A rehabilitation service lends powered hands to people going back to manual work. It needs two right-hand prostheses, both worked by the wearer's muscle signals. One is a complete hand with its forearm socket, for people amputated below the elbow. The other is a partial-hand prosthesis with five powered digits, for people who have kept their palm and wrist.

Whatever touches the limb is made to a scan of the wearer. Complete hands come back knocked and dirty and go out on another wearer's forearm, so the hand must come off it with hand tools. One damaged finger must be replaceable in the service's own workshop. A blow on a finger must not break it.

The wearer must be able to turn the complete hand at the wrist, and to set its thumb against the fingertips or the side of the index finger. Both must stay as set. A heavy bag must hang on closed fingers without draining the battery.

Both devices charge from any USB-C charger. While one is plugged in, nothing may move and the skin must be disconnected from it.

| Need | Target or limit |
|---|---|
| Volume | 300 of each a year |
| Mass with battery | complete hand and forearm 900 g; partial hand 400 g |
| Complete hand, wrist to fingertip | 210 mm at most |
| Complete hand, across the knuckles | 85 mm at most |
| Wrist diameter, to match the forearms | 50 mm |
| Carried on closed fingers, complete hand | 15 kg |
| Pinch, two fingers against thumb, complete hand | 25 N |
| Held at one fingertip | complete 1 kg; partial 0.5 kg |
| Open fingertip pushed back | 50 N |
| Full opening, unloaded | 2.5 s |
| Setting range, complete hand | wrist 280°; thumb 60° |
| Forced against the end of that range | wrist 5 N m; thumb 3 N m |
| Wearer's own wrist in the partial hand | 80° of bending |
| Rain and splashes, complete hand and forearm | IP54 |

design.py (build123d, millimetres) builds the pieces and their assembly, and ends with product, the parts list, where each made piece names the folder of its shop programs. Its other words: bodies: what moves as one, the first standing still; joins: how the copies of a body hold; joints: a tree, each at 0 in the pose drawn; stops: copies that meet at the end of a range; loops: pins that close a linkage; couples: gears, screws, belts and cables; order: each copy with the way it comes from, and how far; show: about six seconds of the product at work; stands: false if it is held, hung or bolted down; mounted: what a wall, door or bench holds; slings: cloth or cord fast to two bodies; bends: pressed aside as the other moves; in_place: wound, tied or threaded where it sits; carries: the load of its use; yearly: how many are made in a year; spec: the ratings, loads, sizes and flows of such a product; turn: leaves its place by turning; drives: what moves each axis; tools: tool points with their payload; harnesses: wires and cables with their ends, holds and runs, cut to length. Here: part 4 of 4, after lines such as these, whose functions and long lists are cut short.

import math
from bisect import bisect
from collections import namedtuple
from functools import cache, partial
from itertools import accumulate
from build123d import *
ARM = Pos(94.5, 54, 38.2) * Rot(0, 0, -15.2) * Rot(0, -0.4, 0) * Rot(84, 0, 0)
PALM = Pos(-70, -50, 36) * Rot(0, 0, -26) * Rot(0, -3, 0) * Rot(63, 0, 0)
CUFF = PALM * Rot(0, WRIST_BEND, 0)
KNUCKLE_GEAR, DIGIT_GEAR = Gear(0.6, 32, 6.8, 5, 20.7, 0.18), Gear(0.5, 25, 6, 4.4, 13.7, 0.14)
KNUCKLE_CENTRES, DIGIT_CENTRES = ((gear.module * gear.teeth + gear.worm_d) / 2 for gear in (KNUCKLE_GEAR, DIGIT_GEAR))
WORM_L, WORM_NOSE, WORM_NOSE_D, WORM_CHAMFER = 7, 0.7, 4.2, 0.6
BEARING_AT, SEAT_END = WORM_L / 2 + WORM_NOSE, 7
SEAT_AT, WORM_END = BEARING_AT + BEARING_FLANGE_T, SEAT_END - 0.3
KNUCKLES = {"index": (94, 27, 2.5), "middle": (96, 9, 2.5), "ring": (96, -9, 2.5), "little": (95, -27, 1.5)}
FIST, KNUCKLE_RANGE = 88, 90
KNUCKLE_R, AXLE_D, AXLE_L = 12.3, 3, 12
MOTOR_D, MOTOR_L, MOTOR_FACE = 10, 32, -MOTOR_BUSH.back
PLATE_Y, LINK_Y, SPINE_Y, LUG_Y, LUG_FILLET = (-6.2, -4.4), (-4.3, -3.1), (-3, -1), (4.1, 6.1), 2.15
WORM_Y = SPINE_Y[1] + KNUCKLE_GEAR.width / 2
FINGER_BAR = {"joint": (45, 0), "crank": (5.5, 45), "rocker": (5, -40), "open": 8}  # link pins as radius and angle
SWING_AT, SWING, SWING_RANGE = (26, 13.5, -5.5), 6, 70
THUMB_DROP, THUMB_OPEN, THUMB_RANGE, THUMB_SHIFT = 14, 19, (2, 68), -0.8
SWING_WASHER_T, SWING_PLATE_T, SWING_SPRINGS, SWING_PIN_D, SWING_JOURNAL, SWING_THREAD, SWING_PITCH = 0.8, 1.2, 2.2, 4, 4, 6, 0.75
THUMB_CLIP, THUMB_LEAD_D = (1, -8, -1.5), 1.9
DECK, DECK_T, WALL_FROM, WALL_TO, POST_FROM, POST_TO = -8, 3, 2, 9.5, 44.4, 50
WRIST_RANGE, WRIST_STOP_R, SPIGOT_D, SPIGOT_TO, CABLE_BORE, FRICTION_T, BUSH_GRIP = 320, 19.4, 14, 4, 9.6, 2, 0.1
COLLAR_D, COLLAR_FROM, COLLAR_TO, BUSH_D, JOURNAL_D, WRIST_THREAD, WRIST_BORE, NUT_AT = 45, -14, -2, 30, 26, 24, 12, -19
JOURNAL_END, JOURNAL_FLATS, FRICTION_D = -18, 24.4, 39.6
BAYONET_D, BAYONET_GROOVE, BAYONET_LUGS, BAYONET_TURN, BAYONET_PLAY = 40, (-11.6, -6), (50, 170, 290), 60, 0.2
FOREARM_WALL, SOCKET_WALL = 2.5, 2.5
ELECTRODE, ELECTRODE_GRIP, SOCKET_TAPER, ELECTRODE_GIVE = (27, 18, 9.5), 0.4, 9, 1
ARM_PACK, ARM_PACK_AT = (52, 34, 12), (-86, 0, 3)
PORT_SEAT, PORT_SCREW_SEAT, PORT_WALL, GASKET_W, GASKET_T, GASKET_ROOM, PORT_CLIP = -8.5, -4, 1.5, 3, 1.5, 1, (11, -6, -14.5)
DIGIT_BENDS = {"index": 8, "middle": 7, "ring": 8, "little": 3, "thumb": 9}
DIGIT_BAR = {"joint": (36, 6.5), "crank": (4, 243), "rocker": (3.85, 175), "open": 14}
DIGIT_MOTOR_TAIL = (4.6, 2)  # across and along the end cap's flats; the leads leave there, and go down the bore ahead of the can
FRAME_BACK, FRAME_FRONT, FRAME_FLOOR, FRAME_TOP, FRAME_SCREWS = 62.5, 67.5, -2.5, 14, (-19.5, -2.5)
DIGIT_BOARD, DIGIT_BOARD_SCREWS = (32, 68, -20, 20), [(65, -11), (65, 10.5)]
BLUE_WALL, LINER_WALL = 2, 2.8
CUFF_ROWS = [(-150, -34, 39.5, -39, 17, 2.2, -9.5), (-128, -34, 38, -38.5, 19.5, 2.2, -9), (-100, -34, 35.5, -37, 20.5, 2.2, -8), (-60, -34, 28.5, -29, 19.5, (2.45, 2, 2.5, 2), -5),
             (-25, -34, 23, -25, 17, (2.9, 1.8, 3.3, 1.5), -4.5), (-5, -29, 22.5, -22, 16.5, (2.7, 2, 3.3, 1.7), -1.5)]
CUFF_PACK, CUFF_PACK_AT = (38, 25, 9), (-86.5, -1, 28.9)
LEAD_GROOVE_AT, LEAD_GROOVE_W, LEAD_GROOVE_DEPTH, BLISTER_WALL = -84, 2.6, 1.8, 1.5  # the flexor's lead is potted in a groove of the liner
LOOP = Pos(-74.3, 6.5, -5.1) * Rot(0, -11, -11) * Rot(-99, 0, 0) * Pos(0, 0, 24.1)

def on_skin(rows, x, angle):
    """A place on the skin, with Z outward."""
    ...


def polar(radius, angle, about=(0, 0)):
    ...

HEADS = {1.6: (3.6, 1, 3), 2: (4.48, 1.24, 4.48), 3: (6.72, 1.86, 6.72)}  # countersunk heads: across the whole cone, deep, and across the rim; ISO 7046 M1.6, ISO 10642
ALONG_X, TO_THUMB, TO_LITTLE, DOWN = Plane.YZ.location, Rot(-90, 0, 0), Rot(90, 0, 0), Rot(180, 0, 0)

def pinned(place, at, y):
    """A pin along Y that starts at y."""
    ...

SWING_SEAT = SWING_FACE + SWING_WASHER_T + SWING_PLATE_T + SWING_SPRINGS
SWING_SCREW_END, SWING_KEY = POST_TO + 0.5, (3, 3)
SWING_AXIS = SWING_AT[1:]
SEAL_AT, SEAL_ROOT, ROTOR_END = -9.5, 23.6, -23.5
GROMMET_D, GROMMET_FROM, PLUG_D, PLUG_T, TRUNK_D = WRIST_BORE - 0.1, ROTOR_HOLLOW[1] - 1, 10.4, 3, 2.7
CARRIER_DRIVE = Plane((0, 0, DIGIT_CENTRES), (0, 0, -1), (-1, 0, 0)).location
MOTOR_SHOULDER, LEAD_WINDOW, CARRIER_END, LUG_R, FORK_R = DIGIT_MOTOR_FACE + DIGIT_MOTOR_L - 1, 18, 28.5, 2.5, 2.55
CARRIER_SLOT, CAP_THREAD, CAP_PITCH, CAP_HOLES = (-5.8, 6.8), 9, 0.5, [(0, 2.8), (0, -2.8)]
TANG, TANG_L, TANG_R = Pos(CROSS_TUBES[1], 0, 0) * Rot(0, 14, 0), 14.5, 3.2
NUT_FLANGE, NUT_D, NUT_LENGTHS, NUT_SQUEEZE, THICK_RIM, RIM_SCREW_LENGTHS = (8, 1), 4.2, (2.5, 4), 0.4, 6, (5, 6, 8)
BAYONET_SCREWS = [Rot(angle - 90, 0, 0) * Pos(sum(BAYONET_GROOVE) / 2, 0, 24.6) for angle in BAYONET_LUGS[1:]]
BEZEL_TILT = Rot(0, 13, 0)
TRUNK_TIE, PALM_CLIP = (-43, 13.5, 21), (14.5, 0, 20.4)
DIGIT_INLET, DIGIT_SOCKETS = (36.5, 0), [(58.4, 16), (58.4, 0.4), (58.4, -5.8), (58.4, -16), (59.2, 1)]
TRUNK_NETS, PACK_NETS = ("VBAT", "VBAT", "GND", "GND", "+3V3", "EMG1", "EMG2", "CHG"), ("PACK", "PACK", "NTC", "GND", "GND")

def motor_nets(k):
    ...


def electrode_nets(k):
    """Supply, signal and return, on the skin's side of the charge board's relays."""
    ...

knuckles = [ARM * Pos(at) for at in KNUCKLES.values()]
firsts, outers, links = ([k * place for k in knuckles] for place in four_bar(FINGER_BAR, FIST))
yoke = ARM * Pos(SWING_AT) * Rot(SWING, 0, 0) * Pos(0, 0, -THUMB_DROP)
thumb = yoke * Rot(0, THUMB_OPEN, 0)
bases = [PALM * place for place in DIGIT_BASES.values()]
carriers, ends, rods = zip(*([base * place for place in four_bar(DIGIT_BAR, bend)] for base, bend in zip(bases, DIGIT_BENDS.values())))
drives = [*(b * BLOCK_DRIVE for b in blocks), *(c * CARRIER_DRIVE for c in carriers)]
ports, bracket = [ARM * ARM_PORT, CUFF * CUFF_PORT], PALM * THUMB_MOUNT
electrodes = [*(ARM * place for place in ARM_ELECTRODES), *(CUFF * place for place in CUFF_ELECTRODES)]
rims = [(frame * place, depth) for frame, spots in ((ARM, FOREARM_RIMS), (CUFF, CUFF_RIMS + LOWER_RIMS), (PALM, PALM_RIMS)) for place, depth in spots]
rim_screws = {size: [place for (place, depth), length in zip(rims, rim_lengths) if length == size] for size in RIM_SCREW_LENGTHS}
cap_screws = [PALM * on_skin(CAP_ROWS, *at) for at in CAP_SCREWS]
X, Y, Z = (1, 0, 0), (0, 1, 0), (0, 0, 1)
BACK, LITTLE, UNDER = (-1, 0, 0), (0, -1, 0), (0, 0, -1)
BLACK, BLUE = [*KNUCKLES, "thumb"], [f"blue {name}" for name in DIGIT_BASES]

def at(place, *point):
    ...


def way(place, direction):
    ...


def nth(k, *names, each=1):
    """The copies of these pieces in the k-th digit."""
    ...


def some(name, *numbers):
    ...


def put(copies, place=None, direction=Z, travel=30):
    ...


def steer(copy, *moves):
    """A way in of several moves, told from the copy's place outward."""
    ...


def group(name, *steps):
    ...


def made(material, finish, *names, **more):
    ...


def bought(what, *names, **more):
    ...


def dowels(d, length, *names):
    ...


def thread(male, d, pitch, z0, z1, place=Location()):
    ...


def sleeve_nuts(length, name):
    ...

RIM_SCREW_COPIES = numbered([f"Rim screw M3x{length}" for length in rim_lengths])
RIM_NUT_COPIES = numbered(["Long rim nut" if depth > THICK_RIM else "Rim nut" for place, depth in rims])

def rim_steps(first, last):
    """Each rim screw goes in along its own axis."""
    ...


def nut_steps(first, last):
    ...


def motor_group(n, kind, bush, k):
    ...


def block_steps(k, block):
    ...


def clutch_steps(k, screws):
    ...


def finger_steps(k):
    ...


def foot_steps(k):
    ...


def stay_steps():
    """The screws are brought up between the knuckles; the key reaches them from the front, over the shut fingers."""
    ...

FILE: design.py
def digit_steps(k):
    n, base, carrier, end = k + 5, bases[k - 1], carriers[k - 1], ends[k - 1]
    return [put(f"Digit carrier-{k}"), motor_group(n, "Digit motor", "Digit bush", k), put(f"@drive {n}", carrier, BACK, 40), put(f"Digit set screw-{k}", carrier, UNDER, 10),
            put(f"Bearing cap-{k}", carrier, BACK, 8),
            group(f"base {k}", put(f"Digit base-{k}"), put(f"Base pin-{2 * k - 1}", base, Y, 8), put(f"Base pin-{2 * k}", base, LITTLE, 8),
                  group(f"clutch {n}", put(f"Digit hub-{k}"), put(f"Digit tolerance ring-{k}", base, Y, 8), put(f"Digit wheel-{k}", base, Y, 8)), put(f"@clutch {n}", base, X, 16), put(nth(k, "Hub pin", each=2), base, Y, 10)),
            put(f"@base {k}", carrier, UNDER, 16), put(f"Digit axle-{k}", base, Y, 14),
            put(f"Digit link-{k}", base, Y, 6), put(f"Mirrored link-{k}", base, LITTLE, 6), put(f"Digit cover-{k}", carrier, X, 36), put(f"Digit pad-{k}", carrier, UNDER, 6),
            put(f"Digit core-{k}", carrier, X, 16), put(f"Rocker pin-{k}", end, Y, 16), put(f"Cross tube-{2 * k - 1}", end, Y, 16), put(f"Digit hood-{k}", end * TANG, X), put(f"Cross tube-{2 * k}", end, Y, 16),
            put(f"Side plate-{2 * k - 1}", end, Y, 6), put(f"Side plate-{2 * k}", end, LITTLE, 6), put(nth(2 * k - 1, "Plate screw", each=2), end, Y, 8), put(nth(2 * k, "Plate screw", each=2), end, LITTLE, 8), put(TIPS[k - 1], end * TANG, X, 20)]


def hinge(name, on, moves, place, direction=Y, **more):
    return {"name": name, "type": "hinge", "on": on, "moves": moves, "at": at(place), "axis": way(place, direction), **more}


TIPS, WORMS = [*some("Touch tip", 1, 2), *some("Digit tip", 1, 2, 3)], nth(1, "Worm", "Digit worm", each=5)
FINGER_MOTOR = "coreless DC motor 10 mm 7.4 V 1.6 W with planetary gearbox 56:1 and Hall encoder"
DIGIT_MOTOR = "coreless DC motor 8 mm 7.4 V 0.8 W with planetary gearbox 80:1"
MATT, GLOSS, SOFT_BLACK, SOFT_BLUE, STEEL = "#1c1d20 plastic", "#0a48b4 paint", "#222224 rubber", "#12408e rubber", "stainless steel"
FOOT_SCREW_COPIES = [*nth(1, "Foot screw", each=6), *some("Short foot screw", 1, 2)]
FINGERS_CLEAR = {name: -80 for name in KNUCKLES}
THUMB_CLEAR = {"thumb": 48}


# ---- Wiring
# Rails in each device: VBAT 7.4 V from the 2S pack, through a 2 A fuse and the key's switch (1 A with five motors running; the program lets two stall at a time, 1.8 A, and each worm keeps what its motor has reached);
# +3V3, 150 mA from the hand's board, for its processor, the Hall encoders and the electrodes; VBUS 5 V 0.5 A from the USB-C port to the charger.
# Motor k hangs on one bridge of a DRV8833 (U3 to U5, limited to 0.9 A in the black hand and 0.6 A in the blue) through its own lead to J(k+1); a black motor's lead also carries its encoder.
# The electrodes reach two analogue inputs through J3 and J4 of the charge board and the trunk. The key cuts VBAT, and so all drives; the worms are the brakes.
# Lock-out: while a charger is plugged in, VBUS itself turns the key's latch off and opens four relays in the electrodes' wires, however full the pack is.

COLOURS = {"VBAT": "red", "PACK": "red", "GND": "black", "+3V3": "orange", "EMG1": "white", "EMG2": "yellow", "CHG": "green", "NTC": "white", "SKIN_3V3": "orange", "SKIN1": "white", "SKIN2": "yellow", "SKIN_0V": "black"}


def lead(copy, place, out, pitch):
    return {"on": copy, "by": "lead", "at": at(place), "out": way(place, out), "row": way(place, Y if out[1] == 0 else Z), "pitch": pitch}


def stuck(by, copy, place, point, direction):
    return {"by": by, "on": copy, "at": at(place, *point), "along": way(place, direction)}


def led(place, *points):
    return [at(place, *point) for point in points]


def socket(board, number, **more):
    return {"board": board, "ref": f"J{number}", **more}


def harness(name, after, a, b, nets, size, amps, via, **holds):
    """Wires from end a to end b, pin for pin; amps flow in the supply and motor wires."""
    colours = [COLOURS.get(net, ("grey", "black", "", "", "blue", "violet")[k % 6]) for k, net in enumerate(nets)]
    wires = [[net, f"a.{k}", f"b.{k}", f"{size} {colour}", amps if net[0] in "VPGM" else 0.01] for k, (net, colour) in enumerate(zip(nets, colours), 1)]
    return {"name": name, "after": after, "ends": {"a": a, "b": b}, "holds": holds, "runs": [["a", *via, "b"]], "wires": wires}


def finger_lead(k):
    motor, plug = lead(f"Finger motor-{k}", drives[k - 1] * Pos(0, 0, -MOTOR_FACE - MOTOR_L), UNDER, 0.7), socket("Palm board-1", k + 1, keyed="numbered, in the order of the digits")
    if k < 5:
        return harness(f"{BLACK[k - 1].title()} lead", "Palm board-1", motor, plug, motor_nets(k), "AWG32 flex", 0.2, [FINGER_LEADS[k - 1]])
    y = THUMB_SHIFT - WORM_Y
    return harness("Thumb lead", "Knuckle axle-5", motor, plug, motor_nets(k), "AWG32 flex", 0.2, [43, *led(thumb, (45.5, y, -16.5), (40, y, -20)), "floor", 13, *led(thumb, (10.2, y - 3.5, -18.6)), "barrel", 17, "lug", 48, *led(ARM, (23, 5.5, -9), (20, 2, -2), (26, 5, 1))],
                   floor=stuck("glue", "Thumb block-1", thumb, (13.5, y, -20.1), BACK), barrel=stuck("glue", "Finger motor-5", thumb, (10.6, y - 6.1, -12.5), Z),
                   lug={"by": "Thumb shell-1", "at": at(thumb, *THUMB_CLIP), "along": way(thumb, Z), "after": "Thumb shell-1"})


def digit_lead(k):
    """It leaves by the carrier's window and crosses the knuckle close to its axis."""
    side, carrier, base = LEAD_SIDES[k - 1], carriers[k - 1], bases[k - 1]
    motor = lead(f"Digit motor-{k}", carrier * Pos(MOTOR_SHOULDER - 0.1, side * DIGIT_MOTOR_TAIL[0] / 2, DIGIT_CENTRES), (-0.2, side, 0), 0.7)
    return harness(f"{BLUE[k - 1].capitalize()} lead", f"@drive {k + 5}", motor, socket("Digit board-1", k + 1, keyed="numbered, in the order of the digits", after="Short board screw-2"), motor_nets(k)[:2], "AWG32 flex", 0.11,
                   [20, *led(carrier, (22, side * 5.2, DIGIT_CENTRES), (17, side * LEAD_LANE, DIGIT_CENTRES)) * (k == 5), "side", DIGIT_LEADS[k - 1], *led(base, (0, side * LEAD_LANE, 2.5), (-7, side * LEAD_LANE, 8)), *led(PALM, (DIGIT_BOARD[1] + 1, DIGIT_SOCKETS[k - 1][1], FRAME_TOP + 2.5)) * (k < 5)], side={"tie": f"Digit carrier-{k}", "at": at(carrier, 9, side * LEAD_LANE, 6.5), "along": way(carrier, (-1, 0, -0.5))})


def cuff_electrode_lead(k, via, **holds):
    return harness(f"Cuff electrode lead {k}", f"Electrode-{k + 2}", lead(f"Electrode-{k + 2}", electrodes[k + 1] * Pos(-ELECTRODE[0] / 2, 0, 6.5), BACK, 0.9),
                   socket("Charge board-2", 5 - k, keyed="by the signal wire's colour"), electrode_nets(3 - k), "AWG30 silicone", 0.01, via, **holds)


def potted(angle):
    """A hold in the liner's groove, at that angle from +Y."""
    place = on_skin(CUFF_ROWS, LEAD_GROOVE_AT + 0.4, angle) * Pos(0, 0, -BLUE_WALL - LEAD_GROOVE_DEPTH / 2)
    return stuck("glue", "Liner-1", CUFF * place, (0, 0, 0), Y)


FINGER_LEADS, DIGIT_LEADS, LEAD_SIDES, LEAD_LANE = (30, 28, 27, 30), (36, 38, 37, 36, 55), (-1, -1, 1, 1, 1), 5.68
HARNESSES = [
    harness("Arm trunk", "Palm seal-1", socket("Palm board-1", 1), socket("Charge board-1", 1), TRUNK_NETS, "AWG30 silicone", 0.5, [25, "grommet", 100, *led(ARM, (-26, 0, 0), (-45, -2, 12), (-53, 12, 6), (-43, 19, -4)), "clip", 17],
            grommet={"by": "Trunk grommet-1", "at": at(ARM, GROMMET_FROM + PLUG_T / 2, 0, 0), "along": way(ARM, BACK), "after": "Trunk grommet-1"},
            clip={"by": "Port panel-1", "at": at(ports[0], *PORT_CLIP), "along": way(ports[0], Y), "after": "@port"}),
    harness("Arm pack lead", "Arm battery-1", lead("Arm battery-1", ARM * Pos(ARM_PACK_AT) * Pos(-ARM_PACK[0] / 2, 0, 0), BACK, 1), socket("Charge board-1", 2), PACK_NETS, "AWG28 silicone", 0.5, [100, *led(ARM, (-118, 8, -3), (-108, 14, -18), (-88, 6, -22))]),
    *[harness(f"Arm electrode lead {k}", "@socket", lead(f"Electrode-{k}", electrodes[k - 1] * Pos(ELECTRODE[0] / 2, 0, 5), X, 0.9), socket("Charge board-1", k + 2, keyed="by the signal wire's colour"), electrode_nets(k), "AWG30 silicone", 0.01,
              [115, *led(ARM, (-115, side * 24, -10))]) for k, side in ((1, 1), (2, -1))],
    *[finger_lead(k) for k in range(1, 6)],
    harness("Cuff trunk", "Cuff battery-1", socket("Charge board-2", 1), socket("Digit board-1", 1, after="@blue palm"), TRUNK_NETS, "AWG30 silicone", 0.5,
            [25, "pod", 116, *led(CUFF, (-57, 10, 18.5), (-60, -3, 19.4), (-52, -14, 17.5), (-38, -11, 17), (-20, -2, 17.2)), *led(PALM, (3, 0, 18)), "palm", 22],
            pod={"tie": "Cuff shell-1", "at": at(CUFF, *TRUNK_TIE), "along": way(CUFF, BACK)}, palm={"by": "Palm shell-1", "at": at(PALM, *PALM_CLIP), "along": way(PALM, X), "after": "@blue palm"}),
    harness("Cuff pack lead", "Cuff battery-1", lead("Cuff battery-1", CUFF * Pos(CUFF_PACK_AT) * Pos(-CUFF_PACK[0] / 2, 0, 0), BACK, 1), socket("Charge board-2", 2), PACK_NETS, "AWG28 silicone", 0.5, [55, *led(CUFF, (-111, -1, 25), (-102, -2, 21.5))]),
    cuff_electrode_lead(1, [68, *led(CUFF, (-114, 11, 20), (-106, 5, 21.5), (-85, 5, 21))]),
    cuff_electrode_lead(2, [15, "low", 17, "side", 18, "high", 66, *led(CUFF, (-83, -16, 18))], low=potted(228), side=potted(195), high=potted(162)),
    *[digit_lead(k) for k in range(1, 6)],
]

product = {
    "name": "Bionic forearm hand prosthesis and partial-hand prosthesis",
    "yearly": 300,
    "pieces": {
        **made("PA12", MATT, "Forearm shell", "Port panel", "Back cover", "Wrist badge", "Knuckle cover", "Palm cover", "Finger cover", "Finger end", "Thumb shell"),
        **made("PA12", GLOSS, "Cuff shell", "Lower shell", "Bezel", "Palm shell", "Wrist cap", "Thumb cowl", "Digit cover", "Digit hood"),
        **made("silicone", "#7c1c24 rubber", "Socket"), **made("silicone", "#d0302c rubber", "Liner"), **made("rubber CR", "#9aa0a2 rubber", "Key"),
        **made("rubber NBR", SOFT_BLACK, "Fingertip", "Thumb pad"), **made("rubber CR", SOFT_BLACK, "Thumb boot"), **made("silicone", SOFT_BLUE, "Digit tip", "Bridge"), **made("rubber EPDM", SOFT_BLUE, "Digit pad"),
        **made("rubber EPDM", SOFT_BLACK, "Trunk grommet"), **made("foam", SOFT_BLACK, "Port gasket", "Palm seal"),
        "Touch tip": {"folder": "digit_tip", "material": "silicone", "finish": SOFT_BLACK},  # a conductive grade, for touchscreens
        # Yoke, carrier and cores are hard-anodised and greased where they swing on pins and on each other: 20 MPa at 1 mm/s.
        **made("aluminium 7075-T6", "aluminium", "Knuckle block", "Thumb block", "Thumb yoke", "Finger core", "Digit frame", "Thumb bracket", "Digit base"),
        **made("aluminium 7075-T6", "aluminium", "Chassis", threads=thread(False, SWING_THREAD, SWING_PITCH, POST_FROM, POST_TO, Pos(0, *SWING_AXIS) * ALONG_X)),
        **made("aluminium 7075-T6", "aluminium", "Digit carrier", threads=thread(False, CAP_THREAD, CAP_PITCH, SEAT_END, WORM_L / 2, CARRIER_DRIVE)),
        **made("phosphor bronze", "bronze", "Bearing cap", threads=thread(True, CAP_THREAD, CAP_PITCH, SEAT_AT, SEAT_END)),
        **made("stainless steel 303", STEEL, "Swing screw", threads=thread(True, SWING_THREAD, SWING_PITCH, SWING_SEAT, SWING_SCREW_END)),
        **made("phenolic laminate", "brown plastic", "Swing washer"),
        **made("aluminium 6061-T6", "aluminium", "Wrist collar", "Digit core"),
        **made("aluminium 7075-T6", "aluminium", "Wrist rotor", threads=thread(True, WRIST_THREAD, 1, JOURNAL_END - 1.5, ROTOR_END - 1)),
        **made("aluminium 6061-T6", "aluminium", "Wrist nut", threads=thread(False, WRIST_THREAD, 1, NUT_AT, ROTOR_END - 0.5)),
        **made("acetal (POM)", "white plastic", "Wrist bush", "Cable bush", "Friction washer"),
        **made("stainless steel 304", STEEL, "Side plate"),
        **made("stainless spring steel 301", STEEL, "Finger spine", "Finger link", "Swing plate", "Strap loop"), **made("nickel silver", STEEL, "Digit link", "Mirrored link"),
        **made("stainless steel 303", STEEL, "Middle axle", "Cross tube"), **made("stainless steel 420", STEEL, "Worm", "Digit worm"),
        **made("phosphor bronze", "bronze", "Knuckle wheel", "Wheel hub", "Digit wheel", "Digit hub", "Worm bush", "Motor bush", "Digit bush", "Link pin"), **made("phosphor bronze", "bronze", "Crank pin", set=True),
        **made("fabric", "black fabric", "Anchor strap", "Strap"), **made("FR4", "green plastic", "Palm board", "Digit board", "Charge board"),
        **bought(FINGER_MOTOR, "Finger motor", finish="steel", grams=11), **bought(FINGER_MOTOR, "Finger motor shaft", finish="steel", grams=0.4),
        **bought(DIGIT_MOTOR, "Digit motor", finish="steel", grams=6), **bought(DIGIT_MOTOR, "Digit motor shaft", finish="steel", grams=0.4),
        **bought("lithium-polymer pack 2S 7.4 V 1200 mAh with protection and thermistor", "Arm battery", finish="silver plastic", grams=48),
        **bought("lithium-polymer pack 2S 7.4 V 450 mAh with protection and thermistor", "Cuff battery", finish="silver plastic", grams=24),
        **bought("myoelectric skin electrode 27x18x9.5 with amplifier, 3.3 V", "Electrode", finish="grey plastic", grams=4.5),
        **bought("nested wave spring 34x27.5, six turns, stainless, 540 N at 3 mm, free height 5.9 mm", "Wave spring", finish=STEEL, material="stainless spring steel 301", grams=6),
        **bought("disc springs 12x4.2x0.6, stainless, three in series, 500 N at 2.2 mm, free height 3 mm", "Swing spring", finish=STEEL, material="stainless spring steel 301", grams=1.4),
        **bought("tolerance ring 12x13x4.5, stainless, torque limiter slipping at 3.5 N m", "Tolerance ring", finish=STEEL, material="stainless spring steel 301", grams=0.3),
        **bought("tolerance ring 7x8x4, stainless, torque limiter slipping at 1.6 N m", "Digit tolerance ring", finish=STEEL, material="stainless spring steel 301", grams=0.15),
        **bought("coiled spring pin ISO 8748 1.5x6, stainless", "Hub pin", finish=STEEL, material="stainless spring steel 301", grams=0.06),
        **bought("ORING 23.5x1.5", "Wrist seal"),
        **bought("umbrella nut M3 with an 18 mm flange, stainless", "Umbrella nut", finish=STEEL, material="stainless steel 304", grams=2, threads=thread(False, 3, 0.5, SOCKET_WALL - NUT_SQUEEZE, -NUT_FLANGE[1])),
        **sleeve_nuts(NUT_LENGTHS[0], "Rim nut"), **sleeve_nuts(NUT_LENGTHS[1], "Long rim nut"),
        **bought("countersunk screw ISO 7046 M1.6x4, stainless", "Plate screw", finish=STEEL, material="stainless steel 304", grams=0.07, threads=thread(True, 1.6, 0.35, -HEADS[1.6][1], -4)),
        **bought("countersunk screw ISO 7046 M1.6x6, stainless", "Wheel screw", "Yoke screw", finish=STEEL, material="stainless steel 304", grams=0.1, threads=thread(True, 1.6, 0.35, -HEADS[1.6][1], -6)),
        **bought("ISO10642 M2x5", "Axle screw", "Cap screw", "Short foot screw", "Thumb screw", finish=STEEL), **bought("ISO10642 M2x6", "Foot screw", finish=STEEL),
        **{f"Rim screw M3x{size}": {"bought": f"ISO10642 M3x{size}", "finish": STEEL} for size in rim_screws},
        **bought("ISO10642 M3x6", "Umbrella screw", finish=STEEL), **bought("ISO10642 M3x8", "Frame screw", finish=STEEL), **bought("ISO10642 M2x8", "Collar screw", finish=STEEL), **bought("ISO10642 M3x12", "Rotor screw", finish=STEEL),
        **bought("ISO4762 M2.5x8", "Bracket screw", finish=STEEL), **bought("ISO4762 M2.5x10", "Stay screw", finish=STEEL), **bought("ISO4762 M2x8", "Base screw", finish=STEEL),
        **bought("ISO7045 M2x4", "Short board screw", finish=STEEL), **bought("ISO7045 M2x5", "Board screw", "Knuckle cover screw", finish=STEEL), **bought("ISO7045 M2x8", "Cover screw", "Port screw", finish=STEEL),
        **bought("ISO4026 M2x3", "Motor set screw"), **bought("ISO4026 M2x2", "Digit set screw"),
        **bought("INSERT M2x4", "Insert", "Port insert"), **bought("INSERT M2x3", "Cap insert"), **bought("INSERT M2.5x5", "Stay insert"), **bought("ISO4026 M2x4", "Nut set screw"),
        **dowels(2, 10, "Digit axle", "Plate pin"), **dowels(2, 12, "Rocker pin"), **dowels(2, 4, "Base pin"),
        **dowels(3, 6, "Wrist stop pin"), **dowels(3, 10, "Swing stop pin"), **dowels(AXLE_D, AXLE_L, "Knuckle axle"), **dowels(SWING_PIN_D, 12, "Swing pin"),
    },
    "bodies": {
        "sockets": ["Forearm shell-1", "Cuff shell-1"],  # two devices, not joined to each other
        "hand": [*nth(1, "Chassis", "Wrist rotor", "Wrist seal", "Wrist stop pin", "Friction washer", "Wave spring", "Wrist nut", "Nut set screw", "Cable bush", "Trunk grommet", "Swing screw", "Swing spring", "Swing plate", "Plate pin", "Swing pin", "Swing stop pin", "Thumb boot", "Palm seal", "Palm board", "Back cover", "Wrist badge", "Knuckle cover", "Palm cover"),
                 *nth(1, "Swing washer", "Knuckle cover screw", each=2), *nth(1, "Rotor screw", "Cover screw", "Board screw", each=3), *nth(1, "Insert", each=5), *FOOT_SCREW_COPIES,
                 *nth(1, "Knuckle block", "Finger motor", "Motor set screw", "Worm bush", "Motor bush", "Knuckle axle", "Crank pin", each=4)],
        **{f"{name} first": [*nth(k, "Finger spine", "Wheel hub", "Tolerance ring", "Knuckle wheel", "Middle axle", "Finger cover"), *nth(k, "Wheel screw", each=4), *nth(k, "Axle screw", each=2)] for k, name in enumerate(KNUCKLES, 1)},
        **{f"{name} outer": nth(k, "Finger core", "Link pin", "Finger end", "Fingertip") for k, name in enumerate(KNUCKLES, 1)},
        **{f"{name} link": nth(k, "Finger link") for k, name in enumerate(KNUCKLES, 1)},
        "yoke": ["Thumb yoke-1", *nth(5, "Wheel hub", "Tolerance ring", "Knuckle wheel"), *nth(1, "Yoke screw", each=4)],
        "thumb first": [*nth(1, "Thumb block", "Thumb shell", "Thumb pad"), *some("Thumb screw", 1, 2), *nth(5, "Finger motor", "Motor set screw", "Worm bush", "Motor bush", "Knuckle axle")],
        "blue palm": [*nth(1, "Palm shell", "Wrist cap", "Thumb cowl", "Digit frame", "Thumb bracket", "Digit board"), *nth(1, "Cap insert", "Cap screw", "Frame screw", "Stay screw", "Stay insert", "Bracket screw", each=2), *nth(1, "Base screw", each=10),
                      *some("Short board screw", 1, 2), *nth(1, "Digit base", "Digit wheel", "Digit hub", "Digit tolerance ring", "Digit axle", each=5), *nth(1, "Base pin", "Hub pin", each=10), *RIM_NUT_COPIES[13:], *RIM_SCREW_COPIES[13:]],
        **{f"{name} first": nth(k, "Digit carrier", "Digit motor", "Digit bush", "Bearing cap", "Digit set screw", "Digit cover", "Digit pad") for k, name in enumerate(BLUE, 1)},
        **{f"{name} outer": [*nth(k, "Digit core", "Digit hood"), TIPS[k - 1], *nth(k, "Cross tube", "Side plate", each=2), *nth(k, "Plate screw", each=4)] for k, name in enumerate(BLUE, 1)},
        **{f"{name} link": nth(k, "Digit link", "Mirrored link", "Rocker pin") for k, name in enumerate(BLUE, 1)},
        **{f"{name} worm": [WORMS[n - 1], f"Finger motor shaft-{n}" if n <= 5 else f"Digit motor shaft-{n - 5}"] for n, name in enumerate(BLACK + BLUE, 1)},
    },
    "joins": [
        # Every screw in metal is set with thread locker. Rubber is bonded cold with cyanoacrylate, and silicone with silicone adhesive on a primer.
        ["Bezel-1", "Cuff shell-1", "glue"], ["Port gasket-1", "Forearm shell-1", "glue"], ["Palm seal-1", "Chassis-1", "glue"], ["Swing washer-2", "Swing plate-1", "glue"], ["Trunk grommet-1", "Cable bush-1", "press"],
        ["Arm battery-1", "Forearm shell-1", "glue"], ["Cuff battery-1", "Cuff shell-1", "glue"],  # pull-tab tape, so that the packs can be changed
        ["Key-1", "Port panel-1", "glue"], ["Key-2", "Bezel-1", "glue"], ["Wrist badge-1", "Back cover-1", "glue"], ["Thumb boot-1", "Palm cover-1", "glue"], ["Thumb boot-1", "Thumb shell-1", "glue"], ["Thumb pad-1", "Thumb shell-1", "glue"],
        ["Thumb cowl-1", "Palm shell-1", "glue"], ["Bridge-1", "Liner-1", "glue"], ["Strap-1", "Lower shell-1", "glue"],
        ["Wrist bush-1", "Wrist collar-1", "press"], ["Wrist stop pin-1", "Wrist rotor-1", "press"], *[[pin, "Chassis-1", "press"] for pin in nth(1, "Swing pin", "Swing stop pin", "Plate pin")],
        *[[f"Electrode-{k}", host, "press"] for k, host in enumerate(["Socket-1"] * 2 + ["Liner-1"] * 2, 1)],
        *[[f"Insert-{k}", host, "press"] for k, host in enumerate(["Back cover-1"] * 3 + ["Knuckle cover-1"] * 2 + ["Port panel-1"] * 2 + ["Cuff shell-1"] * 2, 1)], *[[f"{name}-{k}", host, "press"] for name, host in (("Cap insert", "Palm shell-1"), ("Stay insert", "Palm shell-1"), ("Port insert", "Forearm shell-1")) for k in (1, 2)],  # knurled, and melted in
        # The set screw holds a black motor where its worm has its end play, and retaining compound round bush and gearhead takes the worm's thrust: 1,600 N against 365 when the clutch slips.
        *[[f"{name}-{k}", block, how] for k, block in enumerate([*nth(1, "Knuckle block", each=4), "Thumb block-1"], 1) for name, how in (("Knuckle axle", "press"), ("Worm bush", "press"), ("Motor bush", "glue"), ("Finger motor", "glue"))],
        *[[*nth(k, "Tolerance ring", name), "press"] for k in range(1, 6) for name in ("Wheel hub", "Knuckle wheel")],
        *[[*nth(k, a, b), how] for k in range(1, 5) for a, b, how in (("Crank pin", "Knuckle block", "stake"), ("Link pin", "Finger core", "press"), ("Finger cover", "Finger spine", "glue"), ("Finger end", "Finger core", "glue"), ("Fingertip", "Finger end", "glue"))],
        *[[*nth(k, a, b), how] for k in range(1, 6) for a, b, how in (("Digit axle", "Digit base", "press"), ("Digit axle", "Digit hub", "press"), ("Digit bush", "Digit carrier", "glue"), ("Bearing cap", "Digit carrier", "glue"), ("Digit cover", "Digit carrier", "glue"), ("Digit pad", "Digit cover", "glue"))],
        *[[*nth(k, "Digit tolerance ring", name), "press"] for k in range(1, 6) for name in ("Digit hub", "Digit wheel")],
        *[[pin, f"{seat}-{k}", "press"] for k in range(1, 6) for name, seat in (("Base pin", "Digit base"), ("Hub pin", "Digit base"), ("Hub pin", "Digit hub")) for pin in nth(k, name, each=2)],
        *[join for k in range(1, 6) for join in ([TIPS[k - 1], f"Digit core-{k}", "glue"], *([f"Rocker pin-{k}", link, "press"] for link in nth(k, "Digit link", "Mirrored link")))],
    ],
    "joints": [
        hinge("wrist", "sockets", "hand", ARM * Pos(-8, 0, 0), X, range=[-WRIST_RANGE / 2, WRIST_RANGE / 2], holds_by=["Friction washer-1", "Wrist collar-1"], lifted=True),
        hinge("thumb swing", "hand", "yoke", ARM * Pos(SWING_AT), X, range=[-SWING, SWING_RANGE - SWING], holds_by=["Swing washer-1", "Thumb yoke-1"], after={"thumb": 25}),
        hinge("thumb", "yoke", "thumb first", yoke, range=[end - THUMB_OPEN for end in THUMB_RANGE], after=FINGERS_CLEAR),
        *[joint for name, knuckle, outer, link in zip(KNUCKLES, knuckles, outers, links) for joint in (
            hinge(name, "hand", f"{name} first", knuckle, range=[-FIST, KNUCKLE_RANGE - FIST], after=THUMB_CLEAR), hinge(f"{name} middle joint", f"{name} first", f"{name} outer", outer), hinge(f"{name} link", "hand", f"{name} link", link * Pos(0, sum(LINK_Y) / 2, 0)))],
        hinge("blue wrist", "sockets", "blue palm", PALM, range=[-25, 70], flexes="Liner-1", lifted=True),  # the wearer's own wrist, which the liner follows, also sideways
        *[joint for name, bend, base, end, link in zip(BLUE, DIGIT_BENDS.values(), bases, ends, rods) for joint in (
            hinge(name, "blue palm", f"{name} first", base, range=[-bend, KNUCKLE_RANGE - bend], after={"blue wrist": 0}), hinge(f"{name} middle joint", f"{name} first", f"{name} outer", end), hinge(f"{name} link", "blue palm", f"{name} link", link))],
        *[hinge(f"{name} worm", "hand" if name in KNUCKLES else f"{name} first", f"{name} worm", drive, Z) for name, drive in zip(BLACK + BLUE, drives)],
    ],
    "stops": [*[{"joint": "wrist", "at": side * WRIST_RANGE / 2, "between": ["Wrist stop pin-1", "Wrist collar-1"]} for side in (-1, 1)],
              *[{"joint": "thumb swing", "at": end - SWING, "between": ["Thumb yoke-1", "Swing stop pin-1"]} for end in (0, SWING_RANGE)],
              # A black digit finds its zero at its open stop, and its encoder counts from there; a blue one runs until its current rises.
              *[{"joint": name, "at": -FIST, "between": nth(k, "Finger spine", "Knuckle block")} for k, name in enumerate(KNUCKLES, 1)],
              {"joint": "thumb", "at": THUMB_RANGE[1] - THUMB_OPEN, "between": ["Thumb block-1", "Thumb yoke-1"]},
              *[{"joint": name, "at": end - bend, "between": nth(k, "Digit carrier", "Digit base")} for k, (name, bend) in enumerate(zip(BLUE, DIGIT_BENDS.values()), 1) for end in (0, KNUCKLE_RANGE)]],
    "loops": [{"between": [f"{name} link", f"{name} outer"], "at": at(pinned(place, polar(*bar["rocker"]), y)), "axis": way(place, Y)}
              for names, places, bar, y in ((KNUCKLES, outers, FINGER_BAR, sum(LINK_Y) / 2), (BLUE, ends, DIGIT_BAR, 0)) for name, place in zip(names, places)],
    "couples": [*[{"follows": f"{name} worm", "drive": name, "ratio": KNUCKLE_GEAR.teeth, "between": [f"Worm-{k}", f"Knuckle wheel-{k}"]} for k, name in enumerate(BLACK, 1)],
                *[{"follows": f"{name} worm", "drive": name, "ratio": -DIGIT_GEAR.teeth, "between": [f"Digit worm-{k}", f"Digit wheel-{k}"]} for k, name in enumerate(BLUE, 1)]],
    "bends": [["Thumb boot-1", copy] for copy in ("Thumb yoke-1", "Knuckle wheel-5", *some("Fingertip", 1, 2))] + [["Bridge-1", copy] for copy in ("Wrist cap-1", "Palm shell-1")],
    "slings": [["Thumb boot-1", "hand", "thumb first"]],  # a rubber gaiter that folds and stretches between the two
    # Black: 4 mN m at stall (1.5 lasting) x 56 x 32 x 0.25 = 1.8 N m. Through the link a fingertip's lever is 140 mm open and 100 half shut: 13 to 18 N, and 29 N from two against the thumb.
    # Blue: 1.5 mN m (0.7 lasting) x 80 x 25 x 0.25 = 0.75 N m, 8 N at a fingertip on 90 mm. Speeds are unloaded, at 15,000 rpm: a black finger opens in 1.8 s, a blue one in 2.
    # A black tooth's root has 200 MPa in the thumb at full pinch, and 280 when the clutch slips, at 25 N on an open fingertip. The blue thumb's tooth has 270 MPa against two stalled fingers, and 290 when its clutch slips.
    "drives": [*[{"joint": name, "by": nth(k, "Finger motor", "Finger motor shaft"), "rated": 0.67, "peak": 1.8, "speed": 50, "brake": True} for k, name in enumerate(BLACK, 1)],
               *[{"joint": name, "by": nth(k, "Digit motor", "Digit motor shaft"), "rated": 0.35, "peak": 0.75, "speed": 45, "brake": True} for k, name in enumerate(BLUE, 1)]],
    "tools": [{"on": "Chassis-1", "at": at(ARM, 80, 0, -22), "payload_kg": 15}, *[{"on": f"Fingertip-{k}", "at": at(outers[k - 1], 38, 0, -14), "payload_kg": 1} for k in (1, 2)], {"on": "Touch tip-1", "at": at(ends[0], 23, 0, -9), "payload_kg": 0.5}],
    "carries": [{"on": nth(1, "Finger spine", each=4), "newtons": 147, "way": way(ARM, X)}],
    "harnesses": HARNESSES,
    "order": [
        put("Forearm shell-1"), put(some("Port insert", 1, 2), ports[0], Z, 22), put("Port gasket-1", ports[0], Z, 22),
        group("socket", put("Socket-1"), put("Umbrella nut-1", ARM, BACK, 160), *[put(f"Electrode-{k}", electrodes[k - 1], Z, 12) for k in (1, 2)]), put("@socket", ARM, (-1, 0, -0.12), 170), *nut_steps(1, 4), *rim_steps(1, 4),
        put("Umbrella screw-1", ARM, X, 135), put("Arm battery-1", ARM, X, 120),
        group("hand", put("Chassis-1"), put(nth(1, "Swing pin", "Swing stop pin"), ARM, BACK, 16), steer("Swing washer-1", (ARM, X, 6), (ARM, UNDER, 20)),
              steer("Palm cover-1", (ARM, UNDER, 3), (ARM, BACK, 90)),
              group("wrist", put("Wrist rotor-1"), put("Wrist stop pin-1", ARM, X, 10), put("Wrist seal-1", ARM, BACK, 17),
                    group("collar", put("Wrist collar-1"), put("Wrist bush-1", ARM, X, 16)), put("@collar", ARM, BACK, 26),
                    put("Friction washer-1", ARM, BACK, 12), put("Wave spring-1", ARM, BACK, 12), put("Wrist nut-1", ARM, BACK, 10), put("Nut set screw-1", ARM, Z, 8), put("Cable bush-1", ARM, X, 16)),
              put("@wrist", ARM, BACK, 10), put(some("Rotor screw", 1, 2, 3), ARM, X, 16),
              group("thumb", *block_steps(5, "Thumb block-1"), group("yoke", put("Thumb yoke-1"), *clutch_steps(5, nth(1, "Yoke screw", each=4))), put("@yoke", thumb, Z), put("Knuckle axle-5", thumb, Y, 14),
                    put("Thumb shell-1", thumb, X, 44), put("Thumb pad-1", thumb, X, 50), put(some("Thumb screw", 1, 2), thumb, Y, 10)),
              steer("@thumb", (ARM, X, SWING_JOURNAL + 0.2), (yoke, UNDER, 40)), *[put(copy, ARM, Z, 25) for copy in ("Swing washer-2", "Swing plate-1", "Swing spring-1")], put("Swing screw-1", ARM, X, 40), put("Plate pin-1", ARM, X, 16),
              *[step for k in range(1, 5) for step in (group(f"finger {k}", *finger_steps(k)), put(f"@finger {k}", ARM, X, 70), *foot_steps(k))],
              put("Palm seal-1", ARM, (-0.5, 0, 1), 45), put("Palm board-1", ARM, Z, 20), put(some("Board screw", 1, 2, 3), ARM, Z, 10), put("Trunk grommet-1", ARM, BACK, 22), put("Thumb boot-1", thumb, X, 120),
              group("back", put("Back cover-1"), put(some("Insert", 1, 2, 3), ARM, UNDER, 8), put("Wrist badge-1", ARM, Z, 10),
                    group("knuckles", put("Knuckle cover-1"), put(some("Insert", 4, 5), ARM, UNDER, 20)), put("@knuckles", ARM, X, 15), put(some("Knuckle cover screw", 1, 2), ARM, UNDER, 20)),
              steer("@back", (ARM, (0, 0.2, 1), 5), (ARM, Z, 36)), put(some("Cover screw", 1, 2, 3), ARM, UNDER, 13)),
        {**put("@hand", ARM, X, 40), "turn": {"at": at(ARM), "axis": way(ARM, X), "angle": BAYONET_TURN}}, *[put(f"Collar screw-{k}", ARM * place, Z, 14) for k, place in enumerate(BAYONET_SCREWS, 1)],
        group("port", put("Port panel-1"), put(some("Insert", 6, 7), ports[0], UNDER, 8), put("Key-1", ports[0], UNDER, 12), put("Charge board-1", ports[0], UNDER, 10), put(some("Board screw", 4, 5), ports[0], UNDER, 8)), put("@port", ports[0], Z),
        put(some("Port screw", 1, 2), ports[0], Z, 22),
        group("blue", put("Liner-1"), *nut_steps(11, 13), *[put(f"Electrode-{k}", electrodes[k - 1], Z, 12) for k in (3, 4)], put("Lower shell-1", electrodes[3], Z), *rim_steps(11, 13),
              group("strap", put("Strap loop-1"), {"put": ["Anchor strap-1"], "in_place": "threaded"}, {"put": ["Strap-1"], "in_place": "threaded"}), put("@strap", CUFF * LOOP, Z),
              group("cuff", put("Cuff shell-1"), put(some("Insert", 8, 9), CUFF, UNDER), put("Bezel-1", ports[1] * BEZEL_TILT, Z, 10), put("Key-2", CUFF, UNDER, 40), put("Charge board-2", CUFF, UNDER),
                    put(some("Board screw", 6, 7), CUFF, UNDER), put("Cuff battery-1", CUFF, UNDER, 40)), put("@cuff", CUFF, Z, 40),
              *[steer(RIM_NUT_COPIES[k], (rims[k][0], UNDER, 12), (CUFF, BACK, 150)) for k in range(4, 10)], *rim_steps(5, 10),
              group("blue palm", put("Palm shell-1"), *[put(f"Cap insert-{k}", cap_screws[k - 1], Z, 8) for k in (1, 2)], put(some("Stay insert", 1, 2), PALM, X, 35),
                    group("digits", put("Digit frame-1"), group("digit 5", *digit_steps(5), put("Thumb bracket-1", bases[4], BACK, 10), put(nth(5, "Base screw", each=2), bases[4], BACK, 10)),
                          put("@digit 5", PALM, BACK), *[put(screw, PALM, X, 12) for screw in some("Bracket screw", 1, 2)],
                          *[step for k in range(1, 5) for step in (group(f"digit {k}", *digit_steps(k)), put(f"@digit {k}", PALM, X, 80), put(nth(k, "Base screw", each=2), PALM, BACK, 16))],
                          put("Digit board-1", PALM, Z, 15), put(some("Short board screw", 1, 2), PALM, Z, 12)),
                    put("@digits", PALM, X, 70), *stay_steps(), put(some("Frame screw", 1, 2), PALM, UNDER, 16), put("Thumb cowl-1", bases[4], (0.5, 0, 1))),
              put("@blue palm", PALM, X, 60), *[steer(RIM_NUT_COPIES[k], (rims[k][0], UNDER, 12), (PALM, BACK, 22), (PALM, UNDER, 50)) for k in range(13, 17)], *rim_steps(14, 17), put("Bridge-1", PALM, (0.1, 0, 1), 15), put("Wrist cap-1", PALM, Z, 15), *[put(f"Cap screw-{k}", cap_screws[k - 1], Z, 8) for k in (1, 2)]),
        {"put": ["@blue"], "from": [0, 0, 1], "travel": 100},
    ],
    "show": [
        {"move": {"thumb": 48, "blue wrist": 0, **{name: 55 for name in BLUE[2:4]}}, "seconds": 1.3},
        {"move": {**{name: -85 for name in KNUCKLES}, **{name: 40 for name in BLUE[:2]}, "blue thumb": 12, "blue wrist": 0}, "seconds": 1.8},
        {"move": {"wrist": -25, "thumb swing": 25, "blue wrist": 8, **{name: 0 for name in BLUE}}, "seconds": 1.3},
        {"move": {"wrist": 0, "thumb swing": 0, "blue wrist": 0, **{name: 0 for name in KNUCKLES}, **{name: 45 for name in BLUE[1:4]}}, "seconds": 1.8},
        {"move": {"thumb": 0, "blue wrist": 0, **{name: 0 for name in BLUE}}, "seconds": 1},
    ],
    "stands": False,
    "mounted": ["Socket-1", "Liner-1"],  # each is held by its wearer's limb
    # Splash-proofing: O-ring, boot, palm seal, port gasket and key shut the black arm's electrics in; the elbow's rim, the covers' seams and the USB-C sockets are bedded in silicone sealant
    # The two loads are what a hand forces on the stops of wrist and swing.
    "spec": {"grams": 1150, "volts": 7.4, "loads": [{"joint": "wrist", "newton_metres": 5}, {"joint": "thumb swing", "newton_metres": 3}]},
}
